**Kick-off: robot arm for waterjet trimming**

Integrators who trim car carpets and headliners buy a robot from one maker and a cutting head from another, then pipe them together on site. We will sell them one catalogue item: a six-axis industrial robot arm with its pure-water cutting head fitted. Plan for 1,000 a year.

**The work**
- Tool load is 40 kg, including the head. Its centre of mass lies up to 170 mm beyond the tool flange and 150 mm off the flange's axis.
- Reach is 2.55 m from the vertical axis to the wrist centre. Parts stand on any side, so there may be no dead sector.
- With water connected, the forearm and flange each roll 160° both ways, and the wrist tilts 100° both ways.
- Speeds are 150°/s for the three main axes, 220°/s for forearm roll and wrist tilt, and 320°/s for flange roll.
- The cut line repeats within 0.5 mm at the nozzle.

**What it meets**
- Water comes at 4,137 bar from overhead, about 2 m above the floor.
- Drives are fed at 400 V from a separate cabinet. When its stop circuit trips, the arm must hold its pose and the jet must close.
- The tool flange follows ISO 9409-1 with a 100 mm bolt circle. Customers' tools use six M10 screws, not the standard's M8.
- The stand is held by M16 floor anchors and covers at most 1.4 by 0.85 m. The whole unit stays under 750 kg.

**Surroundings**
- Wet halls at 5 to 45 °C, two shifts a day. Gears, motors and electronics are sealed to IP67.
- Wear parts of the water line are changed on site with hand tools.

**Money and means**
- Factory cost is to stay under €30,000 without the cabinet.
- We are machine builders with our own gear shop, but we have nothing that generates bevel or hypoid teeth. High-pressure tube reaches us in 6 m lengths.

---

**Full stretch sets the drives**

1. **Arm lengths.** The lower arm is 1,095 mm, the forearm 1,270 mm with a 175 mm offset at the elbow, and the shoulder stands 175 mm ahead of the waist. Reach is 175 + 1,095 + √(1,270² + 175²) = 2,552 mm.

2. **Shoulder load.** With its centre of mass turned furthest out, the tool gives 40 × 9.81 × 2.72 m = 1,070 N m. I estimate the links at 80 kg at 0.55 m, 95 kg at 1.1 m, 35 kg at 1.75 m and 20 kg at 2.37 m, which adds 2,520 N m. The total is about 3,590 N m.

3. **An open serial arm without a balancer.** A gantry over the same circle would span more than 5 m and cannot stand on 1.4 by 0.85 m. A counterweight 0.5 m behind the shoulder would need 3,590 / (9.81 × 0.5) = 730 kg, nearly the whole mass allowance. The shoulder motor therefore carries the arm.

**Six drives from three motor sizes**

4. **Bought cycloidal reducers on axes 1 to 3.** They bring their own main bearings. Rated torque is motor × ratio × 0.85, or the gearing's limit if that is lower.

| Axis | Motor, N m | Ratio | Rated, N m | Needed, N m |
|---|---|---|---|---|
| 1 | 14 | 139 | 1,650 | acceleration only |
| 2 | 26 | 162 | 3,580 | 3,590 |
| 3 | 14 | 156 | 1,600 | about 1,120 |
| 4 | 3.2 | 96.7 | 260 | 133 |
| 5 | 3.2 | 66.8 | 180 | 179 |
| 6 | 3.2 | 52 | 90 | 59 |

   The wrist needs 40 × 9.81 × √(0.305² + 0.15²) = 133 N m. Drive 5 can also bear axis 6's load, through the mitre pair: 40 × 9.81 × (0.305 + 0.15) = 179 N m. At the waist, 4,400 N m of peak torque on about 800 kg m² reaches 150°/s in roughly 0.5 s. The waist reducer's bearings take 8,820 N m of tilting moment against about 4,000 at rest.

5. **Motor 1 stands 165 mm behind the waist axis.** A 33:132 gear pair joins it to a hollow reducer, so the cables rise through a 60 mm bore. A motor on the axis would block them.

6. **The wrist motors sit behind the elbow.** Motors 5 and 6 weigh 4.1 kg each. In the wrist they would add 8.2 × 9.81 × 1.3 m = 105 N m at a shoulder with nothing to spare. Two coaxial shafts carry their motion through the forearm instead.

**Turning the corner without a bevel generator**

7. **Face gears in the wrist.** A hobbed 10-tooth spur pinion drives a 52-tooth crown wheel whose flanks are milled on an ordinary mill. A bought hypoid pair would run with less play, but it adds two costly gear sets to every robot, so the model follows the cost aim; the missed cut line overrules it. Axis 6 ends in a milled 20:20 mitre pair.

**Water across moving joints**

8. **Coiled tube on axes 2 to 6.** Rotary swivels would put a moving seal at 4,137 bar on every joint. Coils have none, but they bend. Axis 1 has no coil: the riser turns with the waist, and a bought swivel on its top takes the overhead supply, which must follow it round. On axis 4, six turns of 149 mm radius give 5,630 mm, so 180° of roll bends the 6.35 mm tube to 193,000 × 3.175 × π / 5,630 = 340 MPa. The elbow coil is stressed most: 127.5° over 3,620 mm gives 377 MPa. The head coil uses almost a full 6 m length. Soft limits hold axes 4 and 6 to ±180°; at the bare ±400° the forearm coil would reach 760 MPa. Folded in, the nozzle can strike the shoulder coil, for instance with axis 3 at 70°, axis 4 at −36° and axis 5 at 82°. The wrist needs these angles elsewhere, so the controller keeps the head out of a zone round that coil, in manual moves too. With a brake released by hand nothing guards the coil, so the line must be drained first.

9. **Clamps hold plain tube.** Each coil leg has a two-screw clamp with bell mouths. The elbow unions hang free behind the clamps, so no thread is bent.

10. **A valve that shuts itself.** Water pushes on the 2 mm needle with 414 × 3.14 = 1,300 N. Springs close it with 1,700 N, and 6 bar on a 70 mm piston lifts it with 2,300 N. The nozzle leans 20° outward and ends nearly 100 mm below the head coil.

**Where motion ends**

11. **The waist's stop pin tilts 16° on a pivot.** A fixed pin would leave a dead sector behind the robot. This one lets the waist turn the full ±180°.

12. **Polyurethane buffers stop axes 2 and 3.** Cast shoulders back the ones struck from the side, so their M8 screws only hold them in place. The rear buffer is meant for about 1,200 J, but full stretch at 150°/s brings ½ × 654 × 2.62² = 2,240 J. It must grow, or a safe speed limit must guard that end, before release.

**Iron below, aluminium beyond the elbow**

13. **Castings.** Base, frame and lower arm are ductile iron, because they carry the largest joints. Arm housing, gear case nose, forearm and wrist housing are A356; iron would weigh 2.6 times as much where weight costs shoulder torque. The tubular shaft and tilt housing are iron because bearings and threads load them in little room.

14. **Warm aluminium must still grip steel.** The roll bearings' 125 mm cups have 0.08 mm interference. At 45 °C the nose outgrows them by 11 × 10⁻⁶ × 125 × 25 = 0.034 mm, so at nominal sizes they stay tight. The grip is lost only when the nose itself reaches about 78 °C. The tilt bearings' 115 mm rings have only 0.04 mm and let go at about 52 °C, so they need a tighter fit or a positive hold.

**Wires and wet rooms**

15. **One trunk, 24 mm across, feeds motors 3 to 6.** It loops past axes 2 and 3 and ends at the arm housing. Only the air line to the cutting valve goes further, tied along the coils.

16. **Sealed rooms, drained shells.** O-rings, gaskets, flange sealant and FKM lip seals close the gear rooms, motors and the electronics room in the base. The base skirt, the lower arm and the moulded covers only keep off splashes.

**Making 1,000 a year**

- Castings: sand cast with cores, then milled. Drafted outsides meet at a parting ridge, and bearing seats are bored.
- Gears: 16MnCr5, turned, hobbed or milled, case-hardened, with their seats ground.
- Trunnion and tool flange: 42CrMo4, turned and ground.
- Three motor covers: PC-ABS, moulded with 3 mm walls and open screw channels.
- Sheet-metal and plate parts: laser or plasma cut, some folded.
- Stand: a 19 mm deck welded to square tube.
- Water tube: cold-drawn, autofrettaged 316, wound or bent cold, coned and threaded. The purchase order must state the autofrettage and its yield: 690 MPa, and 830 MPa for coils.
- Bought: motors, reducers, bearings, seals, buffers, unions, filter, actuator, orifice and inlet valves.

**Assembly and service**

1. Join reducer 1, frame and base, then fit reducer 2, motor 2 and the lower arm.
2. Add the elbow with reducer 3 and motor 3.
3. Build the forearm with its bearings and coaxial shafts on the bench, then close the gear case with it.
4. Run the water line from the lower arm down to the frame, fit motor 1, then pipe the elbow. The forearm coil goes on before the wrist.
5. Shim the wrist on the bench and screw it on.
6. Slide motors 4 to 6 to their backlash in seats with 0.6 mm of room, then fit covers, electronics, the riser and the rest of the water line with the head.
7. Bolt the robot to its anchored stand and pipe the two inlet valves into the overhead supply, then fill with oil, calibrate, flush and pressure-test.

**Check against the brief**

- 40 kg load: wrist met. Shoulder to be tested at full stretch. Lifting there takes 3,590 N m plus the water line's weight against a rated 3,580, but only briefly, and motor 2's peak of 60 N m gives 60 × 162 × 0.85 = 8,260. Holding has no gear loss to overcome, so the motor holds 26 × 162 = 4,210 N m, which leaves 620 for the water line. Links and line must be weighed: above 3,724 N m reducer 2 is past its rating, and its life must be worked out.
- Reach: met, 2,552 mm.
- No dead sector: met, ±180°.
- Roll and tilt: met, ±180° and −125° to +120°.
- Speeds: met axis by axis, at 175, 250 and 360°/s. With all three wrist axes at target speed in the worst sense, motor 6 needs 5,050 rpm and has 5,000: missed by 1%. A 13-tooth pinion instead of 12 lowers that to 5,050 × 12 / 13 = 4,660 rpm, if the hypoid pairs keep the crown wheels' 5.2:1. It is therefore settled together with them.
- Cut line within 0.5 mm: missed. I estimate 1 mm of play at the nozzle, from the wrist gears. Bought hypoid pairs must replace both crown-wheel pairs, at more cost and in a new wrist housing, since their pinions pass beside the tilt axis. The spur pairs that feed them and the last one of forearm roll must run tighter: by play × nozzle distance / pitch radius, they alone move the nozzle 0.12 × 610 / (31 × 5.2) = 0.45 mm in tilt and 0.09 × 610 / 87 = 0.6 mm in roll. What each pair may keep is still to be worked out from the 0.5 mm.
- 4,137 bar: to be tested. The coils work near their fatigue limit and are wear parts. One that bursts can injure, and the head's valve alone would leave the line charged after a stop. Two bought valves therefore ship with each robot, for the fixed overhead pipe; they aren't in the model yet. When the stop circuit trips, it cuts their air: one springs shut against the supply, and the other, downstream of it, springs open to a drain. How fast the line loses its pressure is to be tested. Pressurised bending tests must set each coil's replacement interval.
- Overhead water: height met, inlet at 1.99 m. The swivel circles 291 mm from the waist axis, and the moving link from there to the fixed pipe is still to be designed.
- 400 V supply: not shown. The motors' windings and the power socket must be ordered for it.
- Stop: met at the shoulder and the jet. Brake 2 holds 32 × 162 = 5,180 N m against 3,590 plus the water line, and springs shut the valve. Brakes 3 to 6 need at least 7.2, 1.4, 2.7 and 1.1 N m; their ratings must be confirmed.
- Tool flange: met, six M10 on a 100 mm circle, with the standard's 63 mm bore and 8 mm dowel hole.
- Stand: size met, 1,240 by 760 mm with M16 anchor holes. The anchors' pull in an emergency stop is still to be worked out.
- Mass: about 650 kg by estimate, to be weighed.
- IP67 and 5 to 45 °C: to be tested.
- Two shifts a day: open until gear and bearing lives are worked out for that duty.
- Water wear parts: to be tested. Screws and threaded unions hold them, but the forearm coil needs the wrist taken off.
- Volume: processes chosen for 1,000 a year; capacity to be tested.
- Cost: not costed; it must be summed against the €30,000 before release. Repeated motors and a shared first-stage wheel serve it; the hypoid pairs and the inlet valves work against it.

Also open: the crown teeth's roots reach an estimated 790 MPa at peak torque, with no fatigue limit beside it. The hypoid teeth that replace them need that sum. The struck front buffer and its screw are renewed after a crash.

**Untried coils and a slack wrist**

The model that follows has none of these changes yet: hypoid pairs with their wrist housing, tighter spur pairs, pinion, larger rear buffer or its speed limit, firmer hold for the tilt bearings, inlet valves. All of them hold up its release, and so do the coils' replacement interval and the other open points above.

design.py (build123d, millimetres) builds the pieces and their assembly, and ends with product, the parts list, where each made piece names the folder of its shop programs. Part 1 of 6:

FILE: design.py
"""Six-axis industrial robot, 40 kg at 2.55 m, dressed for waterjet cutting. The arm reaches toward -x; its left side is -y."""

import math
from collections import namedtuple
from functools import cache

from build123d import *


# Machined features. way: the side that they open to; level: the face's coordinate; spots: the other two coordinates.
Holes = namedtuple("Holes", "way level spots d depth kind through", defaults=("drill", False))
Bore = namedtuple("Bore", "way level spots d depth cored over fit", defaults=(0, 0, False))
Pocket = namedtuple("Pocket", "way level spots size depth over turn", defaults=(0, 0))
Facing = namedtuple("Facing", "way level spots size over")
Groove = namedtuple("Groove", "way level spots size width depth")
# Round pieces are steps (diameter, length) or (diameter, length, end diameter) along z; teeth lie on one outer step, thinned for play.
# Fillets are (step, radius), in the shoulder where that outer step begins.
Round = namedtuple("Round", "outer inner teeth fillets", defaults=((), None, ()))
Teeth = namedtuple("Teeth", "step module count shift thin", defaults=(0, 0.02))
Key = namedtuple("Key", "width height length sunk")
# Sheet pieces are flat corners (x, y, radius), holes (x, y, d), windows, and bends (from, to, angle) with the flange on the right.
Sheet = namedtuple("Sheet", "thickness corners holes windows bends radius dressed", defaults=((), (), (), 0, False))
# A cover's gate is x and y on its rim, and the way that it runs out.
Cover = namedtuple("Cover", "sections screws gate")
Motor = namedtuple("Motor", "side flange length pilot circle screw shaft tail reach rotor seal")
Reducer = namedtuple("Reducer", "flange spigot carrier length face thick outer inner screw count seal")
# A coil's first and last are its legs, from the winding to the middles of their unions; its end turns are spread wider, to clear the clamps.
Coil = namedtuple("Coil", "radius pitch turns first last spread", defaults=(0,))


def ring(diameter, count, start=0, centre=(0, 0)):
    """Spots evenly spaced on a circle."""
    return [polar(diameter / 2, start + 360 * k / count, centre) for k in range(count)]


def polar(radius, angle, centre=(0, 0)):
    return (centre[0] + radius * math.cos(math.radians(angle)), centre[1] + radius * math.sin(math.radians(angle)))


def on_leg(coil, angle, along, y, out=0, centre=(0, 0)):
    """A point beside a coil that is wound about y: along its tangent at that angle, and out from there."""
    x, z = polar(along, angle + 90, polar(coil.radius + out, angle, centre))
    return x, y, z


def rise(coil, turns=None):
    """How far a coil has gone along its axis after so many turns, or after all."""
    turns = coil.turns if turns is None else turns
    return coil.pitch * turns + coil.spread * (min(turns, 1) + max(turns + 1 - coil.turns, 0))


def leg_screws(coil, angle, along, centre=(0, 0)):
    """The spots of the two screws that clamp such a leg."""
    return [on_leg(coil, angle, along, 0, out, centre)[::2] for _, out in COIL_CLAMP]


def box(a0, a1, b0, b1, radius):
    """Corners of a rounded rectangle."""
    return [(a0, b0, radius), (a1, b0, radius), (a1, b1, radius), (a0, b1, radius)]


def ridged(half, low, high, r_low, r_high, crest=0):
    """Corners of a rounded section whose top and bottom fall away from the parting in its middle."""
    fall = half * math.tan(math.radians(DRAFT))
    return [(0, low, crest), (half, low + fall, r_low), (half, high - fall, r_high), (0, high, crest), (-half, high - fall, r_high),
            (-half, low + fall, r_low)]


def inset(corners, by):
    """The same anticlockwise corners, moved inward."""
    moved = []
    for before, here, after in zip(corners[-1:] + corners[:-1], corners, corners[1:] + corners[:1]):
        a, b = (Vector(p[1] - q[1], q[0] - p[0]).normalized() for p, q in ((before, here), (here, after)))
        shift = (a + b) * (by / (1 + a.dot(b)))
        moved.append((here[0] + shift.X, here[1] + shift.Y, here[2] and max(here[2] - by, 4)))
    return moved


def centres(a, b):
    """Centre distance of two gears."""
    return a.teeth.module * (a.teeth.count + b.teeth.count) / 2


def spur_teeth(step, module, count, shift=0):
    """Each gear of a pair gives half of its backlash."""
    return Teeth(step, module, count, shift, BACKLASH * module / 2)


def length_of(steps):
    return round(sum(step[1] for step in steps), 3)


def clipped(d, length, *grooves):
    """The steps of a plain shaft with circlip grooves that start at these heights."""
    steps = []
    for z in grooves:
        steps += [(d, z - length_of(steps)), (CIRCLIP[round(d)][0], CIRCLIP[round(d)][1] + 0.1)]
    return steps + [(d, length - length_of(steps))]


def key_seats(d, key, heights):
    """Closed keyseats on the +x side of a shaft."""
    return Pocket("+X", d / 2, [(0, z) for z in heights], (key.width, key.length, key.width / 2 - 0.01), key.sunk)


def flats(d, across, z):
    """Two spanner flats on a round piece."""
    return [Pocket(way, side * across / 2, [(0, z)], (d + 16, 14, 6), 0, over=(d - across) / 2) for way, side in (("+X", 1), ("-X", -1))]


# ---- Axes and pose
SHOULDER_OUT, SHOULDER_UP, LOWER_ARM, ELBOW_UP, FOREARM, FLANGE_OUT = 175, 495, 1095, 175, 1270, 135
AXIS_2, AXIS_3, AXIS_5 = -16, 67, 57
RANGE_2, RANGE_3, RANGE_5 = [-90 - AXIS_2, 150 - AXIS_2], [-180 - AXIS_3, 75 - AXIS_3], [-125 - AXIS_5, 120 - AXIS_5]
CENTRE, ON_2, ON_3, ON_4 = (0, 0), (-SHOULDER_OUT, SHOULDER_UP), (0, LOWER_ARM), (0, ELBOW_UP)

# ---- Shop sizes
STOCK, DRAFT, LEAD_IN, SLIP, COVER_WALL = 4, 1.5, 0.5, 0.04, 3
EDGE_BREAK, BEVEL_ROUND, CHANNEL_ROUND, FOOT_SETBACK = 0.5, 3, 1.5, 1  # the covers' rounds are those inside; outside they are one wall more
GATE_TAB = (14, 1.5)  # width, and how far it stands out from a cover's rim, so that the gate's vestige lies clear of the gasket
LIGHT_FIT, SNUG, PRESS, TIGHT, SEAL_OVER = 0.01, 0.02, 0.03, 0.04, 0.3  # interference on the diameter
SHIM = 1  # nominal; each is picked in steps of 0.02 from the measured stack, for 0.03 of preload or 0.04 of tooth play
BACKLASH, SEAT_POSITION = 0.06, 0.04  # the wrist's spur meshes: play for each mm of module, and the zone of the seats that fix their centres
FOAM, GASKET, RUBBER, RUBBER_SET = 3, 2, 1.5, 1.2  # gaskets as cut, and as squeezed
RIDGE, LEAST_DRAFT = 5.5, 1.1  # stock at the parting of a drafted face, and the draft of tall ones
THIN, PLATE, COIL_PLATE_THICK, PANEL_THICK, THICK = 3.04, 6.35, 7.94, 9.53, 12.7
PITCH = {3: 0.5, 4: 0.7, 6: 1, 6.35: 0.907, 8: 1.25, 9.525: 1.058, 10: 1.5, 12: 1.75, 14: 1.5, 16: 2, 20: 1.5, 23: 1, 30: 1.5}
CLEAR = {3: 3.4, 4: 4.5, 6: 6.6, 8: 9, 10: 11, 12: 13.5, 16: 18.5}
CAP_HEAD = {3: (5.5, 2.5), 4: (7, 3), 6: (10, 5), 8: (13, 6), 10: (16, 8), 12: (18, 10), 16: (24, 14)}

# ---- Bought drives, bearings and seals (bore, outside, width)
# Motors and reducers have the overall sizes of their class; their spigots and screw patterns are estimates
SMALL_MOTOR = Motor(side=80, flange=8, length=165, pilot=50, circle=90, screw=6, shaft=25, tail=19, reach=8, rotor=46, seal=58)
MIDDLE_MOTOR = Motor(side=110, flange=10, length=238, pilot=80, circle=130, screw=8, shaft=24, tail=24, reach=58, rotor=66, seal=88)
LARGE_MOTOR = Motor(side=140, flange=18, length=212, pilot=100, circle=165, screw=10, shaft=28, tail=28, reach=58, rotor=98, seal=112)
PINION_SOCKET = Holes("+Z", SMALL_MOTOR.reach, [CENTRE], 17, 26)  # a plug-in pinion is shrunk into it, down to its floor
MOTOR_SLIDE = 0.6  # motors 4 to 6 have this much room in their seats: each is slid to its mesh's backlash before its screws are tightened
SHAFT_END_SCREW = Holes("+Z", MIDDLE_MOTOR.reach, [CENTRE], 8, 19, "tap")  # DIN 332 D
REDUCER_1 = Reducer(flange=347, spigot=284, carrier=232, length=105, face=30, thick=22, outer=318, inner=190, screw=12, count=12, seal=287)
REDUCER_2 = Reducer(flange=295, spigot=252, carrier=212, length=131, face=54, thick=22, outer=276, inner=180, screw=12, count=24, seal=253)
REDUCER_3 = Reducer(flange=238, spigot=190, carrier=160, length=104, face=49, thick=20, outer=218, inner=130, screw=10, count=16, seal=193)
# Tapered bearings to ISO 355 have their cups' widths as well. Each pair stands back to back, with its cups on shoulders of the housing
BEARING_32918, BEARING_32009, BEARING_32005, BEARING_32004 = (90, 125, 23, 18), (45, 75, 20, 15.5), (25, 47, 15, 11.5), (20, 42, 15, 12)
BEARING_6006, BEARING_6818, BEARING_6002, BEARING_3203 = (30, 55, 13), (90, 115, 13), (15, 32, 9), (17, 40, 17.5)
BEARING_NK15, BEARING_61816, NEEDLES_32, NEEDLES_22, NEEDLES_15 = (15, 23, 16), (80, 100, 10), (32, 39, 20), (22, 28, 16), (15, 21, 14)
CIRCLIP = {15: (14.3, 1, 19), 25: (23.9, 1.2, 30), 30: (28.6, 1.5, 36)}  # DIN 471: groove, thickness, outside
SEAL_1, SEAL_4, SEAL_5, SEAL_6, TUBE_SEAL = (70, 90, 10), (100, 120, 10), (90, 110, 8), (55, 75, 8), (30, 47, 7)
SMALL_KEY, LARGE_KEY, MOTOR_KEY = Key(5, 5, 12, 3), Key(8, 7, 14, 4), Key(8, 7, 22, 4)
DAMPER, REAR_BUFFER, BACK_PLATE = (76, 40, 20), (60, 80), 5  # their screws bear on the back plates, below the stroke
INPUT_LOW, COVER_BUSH, BUSH_FLANGE = 60, 8.5, 1
CARRIER_RING, FACE_RING = 88, 135
FACE_GROOVE = (FACE_RING + 3, FACE_RING + 3, (FACE_RING + 3) / 2), 3.969, 2.3
TRUNK, MOTOR_CABLE, WRIST_LEAD, TRUNK_HOLE, GROMMET_WALL = 24, 13, 8, 36, 8
MOTOR_SOCKET, MOTOR_PLUG, SOCKET_PLATE = (23, 7), (28, 48), 24  # M23 x 1, on a square plate of this half width

# ---- Water tube and its coils, one on each of axes 2 to 6
# Cold-drawn, autofrettaged high-pressure 316 of 690 MPa yield (it flows at 8600 bar), for the coils drawn to 830 MPa; listed under the plain grade's name
# Each end has a 60 degree cone and a left-hand thread for its collar, 1/4-28 or 3/8-24 UNF; the threads' hand isn't listed
WATER_TUBE, WATER_WALL, TUBE_THREAD, TUBE_CONE, TUBE_BEND, TIP_GAP, GLAND_END = 6.35, 2.1, 14, 2.2, 32, 6, 42
# Clamps with two screws take the coils' moments on plain tube, and the unions hang free behind them, so that no thread is bent
CLAMP_AXIS, CLAMP_HIGH, CLAMP_SIDE, COIL_CLAMP, CLAMP_AT, LEG_TAIL = 18, 26, 12, [(0, -13), (0, 13)], 14, 58
WRIST_POST, HEAD_POST, SHORT_POST, LONG_POST, ELBOW_POST, POST_SECTION = 28, 50, 62, 88, 140, box(-12, 12, -20, 20, 3)
SHORT_LEG, LONG_LEG = CLAMP_AT + LEG_TAIL, 112
COIL_2, COIL_2_START, COIL_2_ANGLE = Coil(150, 15, 4.4, 253, 198), 290, -110  # behind the lower arm's hubs
COIL_3, COIL_3_START, COIL_3_ANGLE = Coil(128, 14, 4.5, 245, 198), 285, 90
COIL_2_END, COIL_3_END = COIL_2_START + rise(COIL_2), COIL_3_START + rise(COIL_3)
COIL_2_LEAVES, COIL_3_LEAVES = COIL_2_ANGLE - 360 * COIL_2.turns - AXIS_2, COIL_3_ANGLE - 360 * COIL_3.turns + AXIS_3

# ---- Platform and base
RAIL, RAIL_WALL, DECK = 80, 4, 19.05
DECK_FRONT, DECK_BACK, DECK_HALF, RAIL_OUT, CROSS_RAILS = -780, 460, 380, 330, (-720, -320, 200)
LONG_RAIL, CROSS_RAIL = DECK_BACK - DECK_FRONT - 20, 2 * RAIL_OUT - RAIL
BASE_TOP, BASE_ROOF, FOOT_TOP, FOOT_OUT, FOOT_HALF, FOOT_ANGLES = 136, 114, 38, 275, 58, (60, 180, 300)
BOX_BACK, BOX_TOP, BOX_HALF = 295, 200, 130
SKIRT = [(0, -STOCK, 0), (256, -STOCK, 0), (253, 58, 60), (203, 124, 25), (0, 128, 0)]
SKIRT_ROOM = [(0, -40, 0), (226, -40, 0), (230, -STOCK, 0), (230, 12, 0), (246, 22, 6), (244, 55, 50), (200, 110, 16), (156, 110, 30), (136, 104, 20),
              (114, 104, 3), (110, 110, 0), (0, 110, 0)]
BOX_WINDOW = box(-104, 104, 26, 174, 12)
STOP_SEATS = [polar(192, side * angle) for side in (1, -1) for angle in (88, 112, 136)]
STOP_RIB = [(114, box(182, 236, -24.5, 24.5, 4)), (168, box(184, 234, -10, 10, 4))]  # axis 1's fixed stop
CALIBRATION_HOLE = Holes("+Z", 132, [polar(194, -77)], 6, 12, "tap")
ANCHORS = [polar(side * 20, angle + 90, polar(243, angle)) for angle in FOOT_ANGLES for side in (1, -1)]
GUIDES = [ANCHORS[0], ANCHORS[5]]
GUIDE_SLEEVE = Round([(25 - SLIP, 13)], [(17, 13)])
FLOOR_ANCHORS, ANCHOR_SLEEVE = [(x, y) for x in (-390, 270) for y in (-265, 265)], (30, 5, RAIL)  # for the floor's M16 anchors
PLATFORM_DECK = Sheet(DECK, box(DECK_FRONT, DECK_BACK, -DECK_HALF, DECK_HALF, 12), [(0, 0, 60)], dressed=True)  # the hole drains the base
DECK_CUTS = [Holes("+Z", DECK, ANCHORS, 16, DECK, "tap", True), Holes("+Z", DECK, GUIDES, 25, 4, "seat"),
             Holes("+Z", DECK, FLOOR_ANCHORS, CLEAR[16], DECK, through=True)]
BULKHEAD, BULKHEAD_WAYS = 190, [(-11, 11, MOTOR_CABLE), (11, 11, MOTOR_CABLE), (0, -12, TRUNK)]  # it seals the boards' room from the drained skirt
BULKHEAD_PORT, BASE_EARTH = Bore("+X", BULKHEAD, [(60, 70)], 60, GROMMET_WALL + 1, over=1), Holes("+X", BULKHEAD - 1, [(-20, 80)], 6, 11, "tap")
# The connector plate is screwed metal to metal on all four sides, over an O-ring that its groove squeezes by a fifth
PLATE_SCREWS = Holes("+X", BOX_BACK, [(side * y, z) for side in (-1, 1) for y, z in ((40, 12), (118, 18), (118, 100), (118, 182), (40, 188))], 6, 14, "tap")
PLATE_GROOVE = Groove("+X", BOX_BACK, [(0, 100)], (218, 158, 17), 3.175, 2)
HOOD_SCREWS = Holes("+Z", BOX_TOP, [(266, y) for y in (-100, 100)], 6, 16, "tap")
CARRIER_1_SCREWS = Holes("-Z", BASE_ROOF, ring(REDUCER_1.inner, REDUCER_1.count), CLEAR[12], BASE_TOP - BASE_ROOF, through=True)
ANCHOR_CUTS = [Bore("+Z", FOOT_TOP, ANCHORS, 34, 0, over=STOCK), Holes("+Z", FOOT_TOP, ANCHORS, CLEAR[16], FOOT_TOP, through=True)]
STOP_HOLES = Holes("+Z", 132, STOP_SEATS, 10, 26, "tap", True)
BASE_CUTS = [
    Bore("+Z", BASE_TOP + 4, [CENTRE], 272, 0, cored=60, over=STOCK),
    Bore("+Z", BASE_TOP + 4, [CENTRE], REDUCER_1.carrier, 4, cored=60, fit=True),
    *ANCHOR_CUTS,
    Bore("+Z", 132, STOP_SEATS, 48, 0, over=STOCK),
    Bore("+Z", CALIBRATION_HOLE.level, CALIBRATION_HOLE.spots, 24, 0, over=STOCK),
    STOP_HOLES, CALIBRATION_HOLE,
    Facing("+Z", BOX_TOP, [(268, 0)], (76, 270), RIDGE),
    HOOD_SCREWS,
    Bore("-Z", BASE_ROOF, [CENTRE], 216, 0, cored=60, over=STOCK),
    Bore("-Z", BASE_ROOF, [CENTRE], 73, BASE_TOP - BASE_ROOF, cored=60, fit=True),
    CARRIER_1_SCREWS,
    Holes("-Z", 0, GUIDES, 25, 10, "bore"),
    Facing("-Z", 0, [(12, 0)], (590, 548), STOCK),
    Facing("+X", BOX_BACK, [(0, 100)], (270, 212), RIDGE),
    Bore("+X", BASE_EARTH.level, BASE_EARTH.spots, 24, 0, over=2),
    PLATE_GROOVE, PLATE_SCREWS, BULKHEAD_PORT, BASE_EARTH,
]
CABLE_TUBE = Round([(78, 4), (73 + 3 * PRESS, 22), (SEAL_1[0], 198)], [(60, 224)])

# ---- Connector plate (y, z), boards and hood
BOARD, BOARD_HOLE, STANDOFF = 1.6, 3.2, 16
BRAKE_BOARD, BRAKE_BOARD_AT, BRAKE_BOARD_HOLES = (170, 52), (0, 142), [(x, y) for x in (-80, 0, 80) for y in (-21, 21)]
MEASURING_BOARD, MEASURING_BOARD_AT, MEASURING_BOARD_HOLES = (100, 76), (-48, 70), [(x, y) for x in (-45, 45) for y in (-33, 33)]
BUTTONS = [(-60 + 24 * k, 13) for k in range(6)]
BRAKE_PLUGS, BRAKE_SUPPLY_PLUG = [(x + 6.25, -13) for x, _ in BUTTONS], (-79, -9)
RESOLVER_PLUGS, LINK_PLUG, BATTERY_PLUG = [(16 * k - 45, -24) for k in range(6)], (16, 31), (-30, 31)
POWER_SOCKET_AT, SIGNAL_SOCKET_AT, BATTERY_AT = (76, 70), (28, 94), (28, 52)
SOCKET_HOLES, SOCKET_WINDOW = [(x, y) for x in (-16, 16) for y in (-41.5, 41.5)], box(-17.5, 17.5, -32.5, 32.5, 3)  # housing size 10B
SOCKET_BACK = BOX_BACK + PANEL_THICK - 24
SOCKET_SCREWS = [(POWER_SOCKET_AT[0] + x, POWER_SOCKET_AT[1] + y) for x, y in SOCKET_HOLES]
STANDOFFS = [(at[0] + x, at[1] + y) for at, holes in ((BRAKE_BOARD_AT, BRAKE_BOARD_HOLES), (MEASURING_BOARD_AT, MEASURING_BOARD_HOLES))
             for x, y in holes]
CONNECTOR_PLATE = Sheet(PANEL_THICK, box(-125, 125, 5, 195, 8), [(*SIGNAL_SOCKET_AT, 20.5)],
                        [[(POWER_SOCKET_AT[0] + x, POWER_SOCKET_AT[1] + y, r) for x, y, r in SOCKET_WINDOW]])
BATTERY_SCREWS = [(BATTERY_AT[0], BATTERY_AT[1] + z) for z in (-20, 20)]
BUTTON_HOLES = Holes("+Z", PANEL_THICK, [(x, BRAKE_BOARD_AT[1] + y) for x, y in BUTTONS], 12, PANEL_THICK, through=True)
CONNECTOR_PLATE_CUTS = [Holes("-Z", 0, STANDOFFS + BATTERY_SCREWS, 3, 5.5, "tap"), Holes("+Z", PANEL_THICK, SOCKET_SCREWS, 4, 5.6, "tap"),
                        BUTTON_HOLES, Holes("+Z", PANEL_THICK, PLATE_SCREWS.spots, CLEAR[6], PANEL_THICK, through=True)]
HOOD = Sheet(1.9, [(246, -122, 6), (299, -122, 1), (299, -322, 4), (394, -322, 4), (394, -122, 1), (420, -122, 4), (420, 122, 4), (394, 122, 1),
                   (394, 322, 4), (299, 322, 4), (299, 122, 1), (246, 122, 6)],
             [(*p, CLEAR[6]) for p in HOOD_SCREWS.spots], bends=[((299, -BOX_HALF), (394, -BOX_HALF), -90), ((394, BOX_HALF), (299, BOX_HALF), -90),
                     ((401, -122), (401, 122), -60)], radius=3)

# ---- Frame
DRUM_D, DRUM_LOW, DRUM_TOP, DRUM_ROOF, PAD_TOP, CHIN_LOW = 352, BASE_TOP + REDUCER_1.face, 322, 303, 330, 232
DISC_D, DISC_NEAR, DISC_FAR, MOTOR_2_FACE, MOTOR_1_FACE = 342, -48, 60, -55, 335
CENTRE_WHEEL = Round([(268, 20), (86, 6), (BEARING_61816[0] + SNUG, 10)], [(236, 6), (90, 6.5), (72, 23.5)], Teeth(0, 2, 132, thin=0.08))
PINION_1 = Round([(70, 22), (44, 8)], [(MIDDLE_MOTOR.shaft - TIGHT, 30)], Teeth(0, 2, 33, thin=0.08))
MOTOR_1_AT, WHEEL_1_LOW = (centres(CENTRE_WHEEL, PINION_1), 0), MOTOR_1_FACE - MIDDLE_MOTOR.reach
CENTRE_WHEEL_SCREWS, SLEEVE_TOP, ROOF_BOSS = Holes("+Z", 16, ring(108, 6), CLEAR[6], 10, through=True), WHEEL_1_LOW + 6 - BASE_TOP, 331
CENTRE_WHEEL_CUTS = [Bore("+Z", 20, CENTRE_WHEEL_SCREWS.spots, 11, 4), CENTRE_WHEEL_SCREWS]
CHIN = [(-322, 420, 10), (-286, 296, 90), (-226, CHIN_LOW - STOCK, 12), (-120, CHIN_LOW - STOCK, 10), (-50, 300, 10), (-50, 420, 10)]
CHIN_ROOM = [(-288, 352, 6), (-268, 290, 16), (-140, 290, 0), (-140, 318, 10), (-215, 323, 60)]
DISC_ROOM = [(0, -92, 0), (44, -92, 0), (46, -59, 0), (46, -25, 0), (94, -25, 6), (104, -38, 8), (161, -38, 14), (161, 44, 3), (152, 44, 3),
             (149, 28, 3), (122, 28, 0), (122, DISC_FAR + STOCK, 0), (119, 100, 0), (0, 100, 0)]
MOTOR_1_BOSS = box(100, 234, 226, MOTOR_1_FACE + STOCK + 2, 16)
MOTOR_1_SCREWS = Holes("+Z", MOTOR_1_FACE, ring(MIDDLE_MOTOR.circle, 4, 45, MOTOR_1_AT), 8, 17, "tap")
MOTOR_2_SCREWS = Holes("-Y", MOTOR_2_FACE, ring(LARGE_MOTOR.circle, 4, 45, ON_2), 10, 19, "tap")
SHOULDER_COVER_SPOTS = [(x, z) for x in (-46, 46) for z in (-97, 97)]
SHOULDER_COVER_SCREWS = Holes("-Y", MOTOR_2_FACE, [(ON_2[0] + x, ON_2[1] + z) for x, z in SHOULDER_COVER_SPOTS], 6, 14, "tap")
CASE_1_SCREWS = Holes("-Z", DRUM_LOW, ring(REDUCER_1.outer, REDUCER_1.count), 12, 21, "tap")
CASE_2_SCREWS = Holes("+Y", DISC_FAR, ring(REDUCER_2.outer, REDUCER_2.count, 0, ON_2), 12, 21, "tap")
BRACKET_SCREWS = Holes("+Z", PAD_TOP, [(x, y) for x in (84, 99) for y in (-125, -83)], 8, 15, "tap")
STOP_POST_HOLE = Holes("+Z", PAD_TOP, [(46, 88)], 10, 17.5, "tap")
STOP_PIVOT, STOP_PIVOT_AT, STOP_TILT = (16, 80), (-200, 0, 260), 16
STOP_PIN_POCKET = Pocket("-Z", CHIN_LOW, [STOP_PIVOT_AT[:2]], (40, 55.6, 10), 48)
STOP_PIVOT_HOLE = Holes("-X", -262, [STOP_PIVOT_AT[1:]], STOP_PIVOT[0], 100, "ream")
DRUM_PLUGS, DRUM_BOSSES = Holes("-Y", -179, [(14, 256), (8, 220)], 20, 27, "tap", True), (34, box(-18, 18, -16.5, 16.5, 4))
CONDUIT, STRAP_AT, STRAP_WAY = 34, (47, -200, 345), (-5, 1, 9)
FILLING_PLUG = Holes("-Y", -64, [(176, 316)], 10, 28, "tap", True)
LEVEL_PLUG = Holes("+Y", 178, [(12, 292)], 20, 24, "tap", True)  # the oil stands 6 up the centre gear's teeth
DISC_PLUGS = Holes("-Y", DISC_NEAR + 1, [polar(128, -88, ON_2), polar(128, 80, ON_2)], 14, 18, "tap", True)
AIR_PORT = Holes("-Y", -64, [(212, 254)], 16, 19, "tap")
RELIEF_PORT = Holes("+Z", PAD_TOP, [(84, -38)], 10, PAD_TOP - DRUM_ROOF, "tap", True)
CHIN_DAMPER = Holes("+Y", DISC_FAR, [(-232, 280)], 8, 17, "tap")
CHIN_DAMPER_SEAT = Pocket("+Y", DISC_FAR, [polar(13, 150, CHIN_DAMPER.spots[0])], (104, 66, 10), 0, over=24, turn=60)
CHIN_SHOULDER = [(-234, 246, 4), (-208, 234, 4), (-140, 234, 4), (-140, 285, 4), (-202, 302, 4)]  # it backs the damper
FRAME_POST = Holes("+Y", COIL_2_START - CLAMP_AXIS - LONG_POST, leg_screws(COIL_2, COIL_2_ANGLE, COIL_2.first - LEG_TAIL, ON_2), 6, 18, "tap")
FRAME_POST_AT = on_leg(COIL_2, COIL_2_ANGLE, COIL_2.first - LEG_TAIL, 0, 0, ON_2)[::2]
ROOF_CUTS = [Bore("-Z", DRUM_ROOF, [CENTRE], 80, ROOF_BOSS - DRUM_ROOF + 1),
             Bore("-Z", DRUM_ROOF, [CENTRE], BEARING_61816[1] - LIGHT_FIT, BEARING_61816[2] + 1, cored=80, fit=True),
             Bore("-Z", DRUM_ROOF + BEARING_61816[2] + 1, [CENTRE], SEAL_1[1], SEAL_1[2], cored=80, fit=True)]
FRAME_CUTS = [
    Bore("-Z", DRUM_LOW, [CENTRE], 360, 0, cored=276, over=RIDGE),
    Bore("-Z", DRUM_LOW, [CENTRE], REDUCER_1.spigot, 44, cored=276, fit=True),
    *ROOF_CUTS,
    STOP_PIN_POCKET._replace(size=(42, 116, 8), depth=0, over=STOCK + 1), STOP_PIN_POCKET,
    CASE_1_SCREWS, STOP_PIVOT_HOLE,
    Pocket("+Z", MOTOR_1_FACE, [MOTOR_1_AT], (150, 144, 10), 0, over=STOCK + 2),
    Bore("+Z", MOTOR_1_FACE, [MOTOR_1_AT], MIDDLE_MOTOR.pilot, 33, cored=72, fit=True),
    Pocket("+Z", PAD_TOP, [(80, -107)], (80, 78, 10), 0, over=RIDGE),
    Bore("+Z", PAD_TOP, STOP_POST_HOLE.spots, 64, 0, over=RIDGE),
    Bore("+Z", PAD_TOP, RELIEF_PORT.spots, 26, 0, over=RIDGE),
    MOTOR_1_SCREWS, BRACKET_SCREWS, STOP_POST_HOLE, RELIEF_PORT,
    Bore("+Y", DISC_FAR, [ON_2], 344, 0, cored=244, over=STOCK),
    Bore("+Y", DISC_FAR, [ON_2], REDUCER_2.spigot, 33, cored=244, fit=True),
    Bore("+Y", FRAME_POST.level, [FRAME_POST_AT], 56, 0, over=STOCK),
    Bore("+Y", LEVEL_PLUG.level, LEVEL_PLUG.spots, 42, 0, over=STOCK),
    CHIN_DAMPER_SEAT, CASE_2_SCREWS, CHIN_DAMPER, FRAME_POST, LEVEL_PLUG,
    Bore("-Y", MOTOR_2_FACE, [ON_2], 256, 0, cored=92, over=STOCK),
    Bore("-Y", MOTOR_2_FACE, [ON_2], LARGE_MOTOR.pilot, 31, cored=92, fit=True),
    Bore("-Y", DISC_PLUGS.level, DISC_PLUGS.spots, 34, 0, over=9),
    Bore("-Y", DRUM_PLUGS.level, DRUM_PLUGS.spots, 48, 0, over=STOCK),
    Bore("-Y", AIR_PORT.level, AIR_PORT.spots, 44, 0, over=STOCK),
    Bore("-Y", FILLING_PLUG.level, FILLING_PLUG.spots, 22, 0, over=STOCK),
    MOTOR_2_SCREWS, SHOULDER_COVER_SCREWS, DISC_PLUGS, DRUM_PLUGS, AIR_PORT, FILLING_PLUG,
]
# The base's rib tilts the stop pin until it bears on its pocket's edge, just past 180 degrees either way
STOP_PIN, STOP_PIN_LOW = Round([(38, 125)]), 148
STOP_PIN_CUTS = [*[Pocket(way, side * 11, [(0, 10)], (54, 40, 8), 0, over=8) for way, side in (("+Y", 1), ("-Y", -1))],
                 Holes("+X", 19, [(0, STOP_PIVOT_AT[2] - STOP_PIN_LOW)], STOP_PIVOT[0] + 0.2, 38, "ream", True)]
# Axis 2's lug meets the rear buffer 1 degree past the range; it takes 1200 J in 8 degrees more, before any metal meets
STOP_POST, STOP_FLATS = Round([(REAR_BUFFER[0], 37), (7.6, 3), (10, 12)]), flats(REAR_BUFFER[0], 55, 18)
STOP_POST_TAP = Holes("-Z", 0, [CENTRE], 8, 17, "tap")
OCTAGON = [(-50, -107, 14), (50, -107, 14), (92, -57, 14), (92, 57, 14), (50, 107, 14), (-50, 107, 14), (-92, 57, 14), (-92, -57, 14)]
SHOULDER_COVER_HIGH = LARGE_MOTOR.length + COVER_WALL
SHOULDER_COVER = Cover([(0, OCTAGON), (SHOULDER_COVER_HIGH - 6, inset(OCTAGON, 5)), (SHOULDER_COVER_HIGH, inset(OCTAGON, 8))],
                       SHOULDER_COVER_SPOTS, (OCTAGON[2][0], 0, 0))
SHOULDER_COVER_PORT = Holes("+X", 89, [(0, LARGE_MOTOR.length - 31 - GASKET)], TRUNK_HOLE, 6, "flat", True)

# ---- Lower arm: z runs from axis 2 to axis 3. Rows are z, front, back, far side
ARM_NEAR, ARM_PARTING, ARM_WALL, ARM_BEVEL, STOP_LUG = 146, 196, 7, 38, 66
STOP_BOSS, CALIBRATION_HALF = (0, 128, 923), 14  # the middle of the face of axis 3's stop boss, clear of the damper's back plate; half the calibration lug's thickness
ARM_ROWS = [(0, -122, 128, 240), (200, -120, 150, 246), (500, -108, 154, 260), (850, -90, 152, 264), (1095, -92, 112, 260)]
HUB_2_FACE, HUB_2_FLOOR, HUB_2_BACK, HUB_2_MOUTH = DISC_FAR + REDUCER_2.face, DISC_FAR + REDUCER_2.face + 22, 248, 224
CASE_3_FACE = 85
HUB_3_FACE, HUB_3_FLOOR, HUB_3_BACK, HUB_3_MOUTH = CASE_3_FACE + REDUCER_3.face, CASE_3_FACE + REDUCER_3.face + 20, 268, 164
HUB_2 = [(0, 106, 0), (138, 106, 6), (162, 122, 12), (165, ARM_PARTING, 0), (164, 214, 30), (136, 252, 4), (0, 252, 0)]
HUB_3 = [(0, 126, 0), (100, 126, 6), (126, 140, 12), (129, ARM_PARTING, 0), (127, 246, 24), (106, 272, 4), (0, 272, 0)]
HUB_2_ROOM = [(0, 140, 0), (108, 140, 4), (118, 124, 6), (154, 124, 14), (156, 211, 24), (138, 230, 6), (HUB_2_MOUTH / 2, 230, 0),
              (HUB_2_MOUTH / 2, 252, 0), (109, 290, 0), (0, 290, 0)]
HUB_3_ROOM = [(0, 158, 0), (80, 158, 4), (90, 143, 6), (118, 143, 13), (120, 242, 12), (108, 250, 6), (HUB_3_MOUTH / 2, 250, 0),
              (HUB_3_MOUTH / 2, 272, 0), (79, 310, 0), (0, 310, 0)]
WINDOWS, WINDOW = [(15, 482), (15, 720)], box(-26, 26, -33, 33, 15)
# The trunk leaves close beside reducer 3, where neither the gear case nor the rear cover passes in all of axis 3's range
HARNESS_HOLES, ROOT_NEAR, TRUNK_SEAT = [(84, 176), polar(132, -116, ON_3)], 126, 148
CARRIER_2_SCREWS = Holes("-Y", HUB_2_FACE, ring(REDUCER_2.inner, REDUCER_2.count), CLEAR[12], 26, through=True)
CARRIER_3_SCREWS = Holes("-Y", HUB_3_FACE, ring(REDUCER_3.inner, REDUCER_3.count, 0, ON_3), CLEAR[10], 24, through=True)
HUB_2_SCREWS = Holes("+Y", HUB_2_BACK, ring(HUB_2_MOUTH + 22, 6), 6, 18, "tap", True)
HUB_3_SCREWS = Holes("+Y", HUB_3_BACK, ring(HUB_3_MOUTH + 22, 6, 0, ON_3), 6, 18, "tap", True)
CLAMP_SCREWS = Holes("+X", 156, [(ARM_PARTING - 6, z) for z in (560, 620, 880)], 6, 11, "tap")
ARM_EARTH = Holes("+Y", HUB_3_FLOOR, [ON_3], 6, 11, "tap")
ARM_POSTS_AT = [on_leg(COIL_2, COIL_2_LEAVES, LEG_TAIL - COIL_2.last, COIL_2_END - CLAMP_AXIS - LONG_POST),
                on_leg(COIL_3, COIL_3_LEAVES, LEG_TAIL - COIL_3.last, COIL_3_END - CLAMP_AXIS - SHORT_POST, 0, ON_3)]
ARM_POSTS = [Holes("+Y", ARM_POSTS_AT[0][1], leg_screws(COIL_2, COIL_2_LEAVES, LEG_TAIL - COIL_2.last), 6, 18, "tap"),
             Holes("+Y", ARM_POSTS_AT[1][1], leg_screws(COIL_3, COIL_3_LEAVES, LEG_TAIL - COIL_3.last, ON_3), 6, 18, "tap")]
ARM_PADS = [(30, (-16, 283)), (box(-33, 33, -31, 31, 5), (15, 601)), (box(-9, 9, -14, 14, 4), (68, 940))]  # boss, rating plate's pad, sync mark
FIXTURE_HOLES = Holes("+Y", ARM_PARTING + 22, [(-122, 338), (-122, 360), (164, 1080), (150, 1030)], CLEAR[6], 44, through=True)
LOWER_ARM_CUTS = [
    Bore("-Y", HUB_2_FACE - 4, [CENTRE], 296, 0, over=STOCK),
    Bore("-Y", HUB_2_FACE - 4, [CENTRE], REDUCER_2.carrier, 4, fit=True),
    Bore("-Y", HUB_3_FACE - 4, [ON_3], 224, 0, over=STOCK),
    Bore("-Y", HUB_3_FACE - 4, [ON_3], REDUCER_3.carrier, 4, fit=True),
    CARRIER_2_SCREWS, CARRIER_3_SCREWS,
    Bore("+Y", HUB_2_BACK, [CENTRE], 286, 0, cored=HUB_2_MOUTH, over=STOCK),
    Bore("+Y", HUB_3_BACK, [ON_3], 226, 0, cored=HUB_3_MOUTH, over=STOCK),
    Bore("+Y", HUB_2_FLOOR, CARRIER_2_SCREWS.spots, 22, 0, cored=CLEAR[12], over=STOCK),
    Bore("+Y", HUB_3_FLOOR, CARRIER_3_SCREWS.spots + ARM_EARTH.spots, 22, 0, cored=CLEAR[10], over=STOCK),
    *[Bore("+Y", y, [(x, z)], 56, 0, over=STOCK) for x, y, z in ARM_POSTS_AT],
    HUB_2_SCREWS, HUB_3_SCREWS, *ARM_POSTS,
    CLAMP_SCREWS, ARM_EARTH,
    FIXTURE_HOLES,
]
HUB_2_COVER, HUB_3_COVER = (Sheet(THIN, mouth + 42, [(*p, CLEAR[6]) for p in ring(mouth + 22, 6)]) for mouth in (HUB_2_MOUTH, HUB_3_MOUTH))

# ---- Arm housing: axis 3 is its y axis
CASE_FRONT, CASE_BACK, CASE_FLOOR, CASE_HALF, CASE_LOW, CASE_TOP, CASE_NEAR, MOTOR_3_FACE = -200, -60, -80, 123, 70, 332, -125, -5
CASE_SECTION = ridged(CASE_HALF, CASE_LOW, CASE_TOP, 28, 44)
GEAR_ROOM = [(-50, 81, 60), (50, 81, 60), (98, 130, 60), (102, 318, 60), (-114, 325, 64), (-96, 130, 60)]
TUB = [(-128, -70, 50), (-58, -128, 50), (52, -122, 60), (150, -40, 50), (160, 72, 50), (52, 122, 60), (-112, 122, 50)]
TUB_ROOM = [(-96, -56, 30), (-48, -102, 30), (44, -98, 30), (126, -28, 30), (134, 56, 30), (46, 100, 30), (-52, 100, 10), (-92, 46, 30)]
# The wrist's spur gears have their flanks honed after hardening; that stands as an order note with their grinding
SHANK = PINION_SOCKET.d + PRESS
WRIST_PINIONS = {axis: Round([(SHANK, PINION_SOCKET.depth + out), (10, 14), (14.6, 12)], (), spur_teeth(2, 1, 12, 0.3), [(1, 1.5)])
                 for axis, out in ((4, 1), (6, 14))}
WRIST_PINIONS[5] = Round([(SHANK, PINION_SOCKET.depth + 3), (24, 18), (24, 6, 17), (11.4, 14), (16, 12)], (), spur_teeth(4, 1, 13, 0.5),
                         [(1, 2.5), (3, 1.5)])
FIRST_WHEEL = Round([(28, 10), (121.4, 10), (23, 4)], [(15 - SNUG, 24)], spur_teeth(1, 1, 120, -0.3))
WHEEL_5 = Round([(168, 10), (58, 36)], [(44, 24), (30 - PRESS, 22)], spur_teeth(0, 1, 167, -0.5))  # it grips the tube beyond the needle bearing
WHEEL_4 = Round([(176.1, 24), (100, 30 - SHIM)], [(BEARING_6006[1] - SNUG, 13), (TUBE_SEAL[1], 8), (43, 29), (90 + 2 * SNUG, 4 - SHIM)],
                spur_teeth(0, 1.5, 116, -0.3))
# The layshaft's pinion runs between needle bearings in the nose and in a bracket on it, so that its teeth bear evenly.
# Both run on its ground journals: it slides in by hand, past the wheel, up to a thrust washer
LAYSHAFT_WASHER = 15.1, 28, 0, 1  # AS1528
LAYSHAFT = Round([(15 + LIGHT_FIT, 33), (20, 32), (NEEDLES_22[0], 18), (15, 17), (21.8, 29),
                  (BEARING_NK15[0], LAYSHAFT_WASHER[3] + BEARING_NK15[2])], (), spur_teeth(4, 1.5, 12, 0.3), [(3, 1.5)])
LAYSHAFT_FLOAT = 0.6
LAYSHAFT_ANGLE, MOTOR_4_ANGLE, MOTOR_5_ANGLE, MOTOR_6_ANGLE = 118, 252, 70, 2
LAYSHAFT_AT = polar(centres(WHEEL_4, LAYSHAFT), LAYSHAFT_ANGLE, ON_4)
WRIST_MOTORS_AT = [polar(centres(FIRST_WHEEL, WRIST_PINIONS[4]), MOTOR_4_ANGLE, LAYSHAFT_AT),
                   polar(centres(WHEEL_5, WRIST_PINIONS[5]), MOTOR_5_ANGLE, ON_4),
                   polar(centres(FIRST_WHEEL, WRIST_PINIONS[6]), MOTOR_6_ANGLE, ON_4)]
WHEEL_4_BACK, WHEEL_5_BACK, TUBE_BACK, TUBE_LENGTH, TUBE_GEAR_END = -172, -110, -115, 966, 959
WHEEL_5_GRIP, WHEEL_5_END = (TUBE_BACK - WHEEL_5_BACK + length_of(steps) for steps in (WHEEL_5.inner[:1], WHEEL_5.inner))
CLIP_END, ROD_DRAW_HOLE = 3, Holes("-Z", 0, [CENTRE], 6, 10, "tap")  # a stud in it draws the gear on, so that the rod is not pushed
# The rod is located by a thrust washer at each end of the tube; a shim behind the rear one is picked from the measured gap for the end play
THRUST_WASHER, END_PLAY, TUBE_GRIP, ROD_GRIP, ROD_SHIM_AT = 2, 0.2, 15, 15, CLIP_END + length_of(FIRST_WHEEL.outer) + CIRCLIP[15][1]
ROD_BACK = TUBE_BACK + ROD_SHIM_AT + SHIM + THRUST_WASHER + END_PLAY / 2
ROD_LENGTH = ROD_SHIM_AT + SHIM + 2 * THRUST_WASHER + END_PLAY + TUBE_LENGTH + ROD_GRIP
NEEDLE_SEAT = (NEEDLES_15[1] - SNUG, NEEDLES_15[2])  # ground to N6
DRIVE_TUBE = Round(clipped(30 + LIGHT_FIT, TUBE_LENGTH, WHEEL_5_GRIP - 1.6, WHEEL_5_END, TUBE_BACK - WHEEL_4_BACK - 1.6),
                   [NEEDLE_SEAT, (20, TUBE_LENGTH - 2 * NEEDLE_SEAT[1]), NEEDLE_SEAT])
DRIVE_ROD = Round(clipped(15, ROD_LENGTH, 1.9, ROD_SHIM_AT - CIRCLIP[15][1]))
LAYSHAFT_KEYS = key_seats(15, SMALL_KEY, [22])
TUBE_KEYS = key_seats(30, SMALL_KEY, [(WHEEL_5_GRIP + WHEEL_5_END) / 2, TUBE_GEAR_END - 24 + TUBE_GRIP / 2])
ROD_KEYS = key_seats(15, SMALL_KEY, [15, ROD_LENGTH - 8])
WHEEL_4_SCREWS = Holes("-Z", 0, ring(74, 8), CLEAR[8], 50, through=True)
NOSE_SPOTS = [(side * y, z) for side in (1, -1) for y, z in ((102, 94), (110, 160), (103, 307))]
NOSE_DOWELS = [(-110, 122), (112, 230)]
CASE_3_SCREWS = Holes("+Y", CASE_3_FACE, ring(REDUCER_3.outer, REDUCER_3.count), 10, 28, "tap")
MOTOR_3_SCREWS = Holes("-Y", MOTOR_3_FACE, ring(MIDDLE_MOTOR.circle, 4, 45), 8, 17, "tap")
WRIST_MOTOR_SCREWS = Holes("+X", CASE_BACK, [p for at in WRIST_MOTORS_AT for p in ring(SMALL_MOTOR.circle, 4, 45, at)], 6, 14, "tap")
REAR_COVER_HALF = CASE_HALF - 2  # its rim passes under the upper damper
REAR_COVER = Cover([(high, ridged(half, low, top, r_low, r_top, 800)) for high, half, low, top, r_low, r_top in (
    (0, REAR_COVER_HALF, 126, CASE_TOP, 24, 44), (100, 118, 128, 328, 24, 44), (190, 113, 130, 308, 24, 44), (264, 96, 133, 232, 22, 34),
    (271, 86, 139, 212, 16, 26))], [(-107, 305), (107, 305), (0, 136), (-42, 321)], (REAR_COVER_HALF, 200, 0))
LEAD_NOTCH, SHUT_OFF = [(-78, 0, 0), (-34, 0, 0), (-38, 46, 10), (-74, 46, 10)], 5  # for the motors' leads, and the lean of the core behind it
ELBOW_COVER = Cover([(0, inset(TUB, 3)), (45, inset(TUB, 5.5)), (85, inset(TUB, 11)), (118, inset(TUB, 25)), (124, inset(TUB, 34))],
                    [(-40, -114), (142, 16), (-40, 109), (-108, 12)], (0, inset(TUB, 3)[-1][1], 90))
REAR_COVER_SCREWS = Holes("+X", CASE_BACK, REAR_COVER.screws, 6, 14, "tap")
ELBOW_COVER_SCREWS = Holes("-Y", CASE_NEAR, ELBOW_COVER.screws, 6, 14, "tap")
VALVE_PLATE_SCREWS = Holes("-Y", CASE_NEAR, [(-74, 288), (-74, 206), (-128, 206)], 6, 13, "tap")
LOWER_DAMPER, UPPER_DAMPER = Holes("-Z", 10, [(-186, 120)], 8, 17, "tap"), Holes("+Y", CASE_HALF - 1, [(-71, 172)], 8, 17, "tap")
DAMPER_RIB = box(-190, -158, 16, 100, 6)  # it props the lower damper's lug against the gear case's side wall
CASE_LUG = [(-197, CASE_TOP - 6, 0), (-168, CASE_TOP - 6, 0), (-173, 355, 8), (-195, 355, 8)]
GEAR_CASE_PLUG = Holes("+Y", 125, [(-150, 262)], 14, 26, "tap", True)
REAR_FACE = Facing("+X", CASE_BACK, [(0, 234)], (270, 220), RIDGE)
HARNESS_PORT = Bore("-Z", -107, [(10, -50)], TRUNK_HOLE, 11)
AXIS_3_PLUGS = Holes("-Y", MOTOR_3_FACE, ring(136, 2), 10, 27, "tap", True)
ELBOW_POST_SCREWS = Holes("+Y", COIL_3_START - CLAMP_AXIS - ELBOW_POST, leg_screws(COIL_3, COIL_3_ANGLE, COIL_3.first - LEG_TAIL), 6, 16, "tap")
ELBOW_POST_AT = LEG_TAIL - COIL_3.first, COIL_3.radius
LEAD_WAY, LEAD_WAY_AT, LEAD_HOLES = box(-16, 16, -20, 20, 10), (-30, -56, 120.5), [(-2, 12 * k) for k in (-1, 0, 1)]  # for the wrist motors
LAYSHAFT_SEAT = Bore("-X", CASE_FLOOR, [LAYSHAFT_AT], BEARING_6002[1] + LIGHT_FIT, BEARING_6002[2] + LAYSHAFT_FLOAT, fit=True)
CASE_DOWEL_HOLES = Holes("-X", CASE_FRONT, NOSE_DOWELS, 8, 10, "ream")
WRIST_MOTOR_SEATS = Bore("+X", CASE_BACK, WRIST_MOTORS_AT, SMALL_MOTOR.pilot + MOTOR_SLIDE, CASE_BACK - CASE_FLOOR + 1, fit=True)
ARM_HOUSING_CUTS = [
    Bore("+Y", CASE_3_FACE, [CENTRE], 250, 0, cored=182, over=40),
    Bore("+Y", CASE_3_FACE, [CENTRE], REDUCER_3.spigot, 57, cored=182, fit=True),
    Pocket("+Y", UPPER_DAMPER.level, [polar(6, 0, UPPER_DAMPER.spots[0])], (DAMPER[0] + 12, 72, 10), 0, over=20),
    Bore("+Y", GEAR_CASE_PLUG.level, GEAR_CASE_PLUG.spots, 38, 0, over=STOCK),
    Pocket("+Y", ELBOW_POST_SCREWS.level, [ELBOW_POST_AT], (40, 56, 10), 0, over=STOCK),
    CASE_3_SCREWS, UPPER_DAMPER, GEAR_CASE_PLUG, ELBOW_POST_SCREWS,
    Facing("-Y", CASE_NEAR, [(10, 88)], (310, 440), STOCK),
    Bore("-Y", MOTOR_3_FACE, [CENTRE], 156, 0, over=STOCK),
    Bore("-Y", MOTOR_3_FACE, [CENTRE], MIDDLE_MOTOR.pilot, 6, fit=True),
    MOTOR_3_SCREWS, AXIS_3_PLUGS, ELBOW_COVER_SCREWS, VALVE_PLATE_SCREWS,
    Facing("-X", CASE_FRONT, [(0, 200)], (256, 272), RIDGE),
    *[Bore("-X", CASE_FRONT + start, [LAYSHAFT_AT], d, 60, cored=112) for start, d in ((0, 127), (60, 126))],  # the cored wall round the gear
    LAYSHAFT_SEAT,
    Bore("-X", CASE_FLOOR + BEARING_6002[2] + LAYSHAFT_FLOAT, [LAYSHAFT_AT], 26, 1),
    Holes("-X", CASE_FRONT, NOSE_SPOTS, 8, 20, "tap"),
    CASE_DOWEL_HOLES,
    REAR_FACE,
    WRIST_MOTOR_SEATS, WRIST_MOTOR_SCREWS, REAR_COVER_SCREWS,
    Pocket("-Z", LOWER_DAMPER.level, LOWER_DAMPER.spots, (84, 56, 10), 0, over=STOCK),
    Bore("-Z", HARNESS_PORT.level, HARNESS_PORT.spots, 48, 0, over=20),
    HARNESS_PORT,
    LOWER_DAMPER,
]

# ---- Nose, tubular shaft and forearm
NOSE_FRONT, NOSE_FLANGE, NOSE_D, NOSE_SEAT, NOSE_BORE = -320, 22, 178, 94, 114
CUP_FIT = 0.08  # the cups go into the warmed nose from both ends, against the shoulder between them, which locates them both ways
CUP_SEATS = [Bore(way, level, [ON_4], BEARING_32918[1] - CUP_FIT, sunk + BEARING_32918[2], cored=NOSE_BORE, fit=True)
             for way, level, sunk in (("-X", NOSE_FRONT, 0), ("+X", CASE_FRONT, CASE_FRONT - NOSE_FRONT - NOSE_SEAT))]
WASHER_SEAT = Bore("+X", CASE_FRONT, [LAYSHAFT_AT], LAYSHAFT_WASHER[1] + 0.5, LAYSHAFT_WASHER[3])
ROLLER_SEAT = Bore("+X", CASE_FRONT - WASHER_SEAT.depth, [LAYSHAFT_AT], BEARING_NK15[1] - SNUG, BEARING_NK15[2], fit=True)

NOSE_DOWEL_HOLES = Holes("+X", CASE_FRONT, NOSE_DOWELS, 8, 11, "ream")
# The layshaft's bracket stands on z = 0, with the layshaft on its z axis and x pointing away from axis 4
BRACKET_EYE, BRACKET_THROAT, BRACKET_BACK, BRACKET_HIGH = 22, 17, 56, 62
BRACKET_SEAT = Bore("+Z", BRACKET_HIGH, [CENTRE], NEEDLES_22[1] - PRESS, NEEDLES_22[2] + 1, fit=True)
BRACKET_BOLTS = Holes("+Z", BRACKET_HIGH, [(37, y) for y in (-12, 12)], CLEAR[10], BRACKET_HIGH, through=True)
BRACKET_DOWELS = Holes("-Z", 0, [(25, 0), (49, 0)], 8, 11, "ream")
LAYSHAFT_BRACKET_CUTS = [Pocket("-Z", BRACKET_HIGH - NEEDLES_22[2], [(BRACKET_THROAT - 22, 0)], (44, 2 * BRACKET_EYE + 22, 10), 0,
                                over=BRACKET_HIGH - NEEDLES_22[2]), BRACKET_DOWELS, BRACKET_SEAT, BRACKET_BOLTS]
BRACKET_TAPS, BRACKET_DOWEL_HOLES = (
    Holes("+X", CASE_FRONT, [polar(y, LAYSHAFT_ANGLE + 90, polar(x, LAYSHAFT_ANGLE, LAYSHAFT_AT)) for x, y in holes.spots], *size)
    for holes, *size in ((BRACKET_BOLTS, 10, 21, "tap"), (BRACKET_DOWELS, 8, 10, "ream")))
NOSE_ROOM = [(-166, 43, 86, 91, 314), (CASE_FRONT + STOCK, 44, 84, 93, 316), (-224, 44, 85, 92, 314), (-256, 42, 87, 92, 290),
             (-280, 38, 91, 87, 270)]  # x, half floor, floor, half width, roof
RETAINER = Round([(NOSE_D, 14)], [(114, 4), (SEAL_4[1], 10)])
RETAINER_SPOTS = ring(160, 8, 22.5)  # a straight driver reaches them through both flanges of the forearm's joint
RETAINER_SCREWS = Holes("-X", NOSE_FRONT, [(y, z + ELBOW_UP) for y, z in RETAINER_SPOTS], 6, 14, "tap")
RETAINER_CUTS = [Bore("+Z", 14, RETAINER_SPOTS, 11, 6.5), Holes("+Z", 7.5, RETAINER_SPOTS, CLEAR[6], 7.5, through=True)]
NOSE_CUTS = [
    Facing("+X", CASE_FRONT, [(0, 200)], (256, 272), STOCK),
    CUP_SEATS[1], WASHER_SEAT, ROLLER_SEAT,
    Bore("+X", ROLLER_SEAT.level - ROLLER_SEAT.depth, [LAYSHAFT_AT], 18, 1),
    Holes("+X", CASE_FRONT, NOSE_SPOTS, CLEAR[8], NOSE_FLANGE, through=True),
    NOSE_DOWEL_HOLES, BRACKET_TAPS, BRACKET_DOWEL_HOLES,
    Bore("-X", NOSE_FRONT, [ON_4], 186, 0, cored=NOSE_BORE, over=STOCK),
    CUP_SEATS[0],
    Pocket("-X", CASE_FRONT - NOSE_FLANGE, [(y + math.copysign(10, y), z) for y, z in NOSE_SPOTS], (40, 22, 10), 0, over=60),
    Groove("-X", NOSE_FRONT, [ON_4], *FACE_GROOVE),
    RETAINER_SCREWS,
]
SHAFT_BACK, SHAFT_LENGTH, NECK_D, JOINT_D = -222, 334, 148, 196
NECK_WALL, NECK_PAD = 7, box(-36, 36, -32, 32, 10)  # a pad inside keeps the wall behind the flat for the coil's post
SHAFT_FILLETS = [(1, 0.8), (2, 3)]  # under the front cone's chamfer, and between the seal's track and the neck
TUBULAR_SHAFT = Round([(90 + SNUG, 98), (SEAL_4[0], 17), (NECK_D, 209), (JOINT_D, 10)], fillets=SHAFT_FILLETS)
SHAFT_ROOM = [(0, -40, 0), (26, -40, 0), (28, -STOCK, 0), (28, 26, 0), (36, 38, 0), (36, 128, 6), (NECK_D / 2 - NECK_WALL, 130, 10),
              (NECK_D / 2 - NECK_WALL, 304, 10), (58, 320, 6), (58, SHAFT_LENGTH + STOCK, 0), (55, 375, 0), (0, 375, 0)]
FOREARM_BACK, WRIST_BACK = SHAFT_BACK - SHAFT_LENGTH, 220
FOREARM_FRONT = WRIST_BACK - FOREARM
JOINT_SPOTS, JOINT_DOWELS = ring(172, 8), [polar(86, 79), polar(86, 214)]
WRIST_HALF, WRIST_HIGH, WRIST_SPOTS, WRIST_DOWELS = 108, 78, [(y, z) for y in (-30, 30) for z in (-64, 64)], [(-72, 56), (66, -58)]
WRIST_SECTION = ridged(WRIST_HALF, -WRIST_HIGH, WRIST_HIGH, 40, 40)
FOREARM_ROWS = [(-570, 62, 52), (-700, 57, 42), (-860, 52, 36), (-1000, 49, 34)]  # x, half width, corner radius
FOREARM_WALL = 7
WRIST_GROOVE = Groove("-X", FOREARM_FRONT, [CENTRE], (203, 80, 39), 3.175, 2)
FILTER_SCREW = Holes("-Y", -55, [(-833, 6)], 6, 11, "tap")
TUBE_SEAT = Bore("-X", FOREARM_FRONT, [CENTRE], BEARING_6006[1] - SNUG, BEARING_6006[2], cored=40, fit=True)
FOREARM_DOWEL_HOLES = Holes("-X", FOREARM_FRONT, WRIST_DOWELS, 8, 10, "ream")
FOREARM_CUTS = [
    Bore("+X", FOREARM_BACK, [CENTRE], 204, 0, cored=100, over=RIDGE),
    Groove("+X", FOREARM_BACK, [CENTRE], *FACE_GROOVE),
    Holes("+X", FOREARM_BACK, JOINT_SPOTS, 8, 24, "tap", True),
    Holes("+X", FOREARM_BACK, RETAINER_SPOTS, CLEAR[8], 25, through=True),
    Holes("+X", FOREARM_BACK, JOINT_DOWELS, 8, 10, "ream"),
    Facing("-X", FOREARM_FRONT, [CENTRE], (224, 164), RIDGE),
    TUBE_SEAT,
    Bore("-X", FOREARM_FRONT + BEARING_6006[2], [CENTRE], TUBE_SEAL[1], TUBE_SEAL[2] + 1, cored=40, fit=True),
    WRIST_GROOVE,
    Holes("-X", FOREARM_FRONT, WRIST_SPOTS, 10, 28, "tap"),
    FOREARM_DOWEL_HOLES,
    Bore("-Y", FILTER_SCREW.level, [(-833, 14)], 66, 0, over=STOCK),
    FILTER_SCREW,
]

# ---- Wrist
CHEEK_R, CHEEK_FACE, FORK_GAP, FORK_ROOT, WAIST, WRIST_SEAT = 95, 88, 46, 84, 63, 192
CROWN_FLOOR, GEAR_FLOOR, TILT_HALF, TILT_NOSE, TILT_TAIL = 69, 171, 43, 112, 74
# The tube's gear is relieved and its end stands out, so that no press fit lies over the needle bearing; the rod's gear is dished over that end
TUBE_GEAR = Round([(66, 14), (39, 10)], [(31, 24 - TUBE_GRIP), (30 - PRESS, TUBE_GRIP)], spur_teeth(0, 2, 31))
ROD_GEAR = Round([(66, 14), (28, 7)], [(33, 21 - ROD_GRIP), (15 - PRESS, ROD_GRIP)], spur_teeth(0, 2, 31))
SIDE_GEAR = Round([(26, 8), (66, 14), (26, 25)], [(17 - PRESS, 47)], spur_teeth(1, 2, 31))
SIDE_SHAFT = Round([(31.8, 17), (20.5, 19.5), (NEEDLES_32[0], 18.5), (22, 36.5), (17 + LIGHT_FIT, 64)], (),
                   Teeth(0, 2.5, 10, 0.4))
SIDE_OUT, SIDE_SHAFT_TIP, SIDE_KEYS, NEEDLES_AT = centres(TUBE_GEAR, SIDE_GEAR), 62, key_seats(17, SMALL_KEY, [132]), 97
SIDES = [(SIDE_OUT, 0), (-SIDE_OUT, 0)]
CROWN_TEETH, CROWN_IN, CROWN_OUT, CROWN_BACK, CROWN_TIP, CROWN_ROOT, CROWN_SLOT = 52, 63, 78, 88, 15, 9.5, 1.7
CROWN_RATIO, CROWN_ROOM, CROWN_HUB = CROWN_TEETH / SIDE_SHAFT.teeth.count, 2 * CROWN_OUT + 4, CROWN_BACK - CROWN_FLOOR - SHIM
JOURNAL_5 = [(90 + SNUG, CROWN_FLOOR + SHIM - TILT_HALF), (66 - SLIP, 4)]
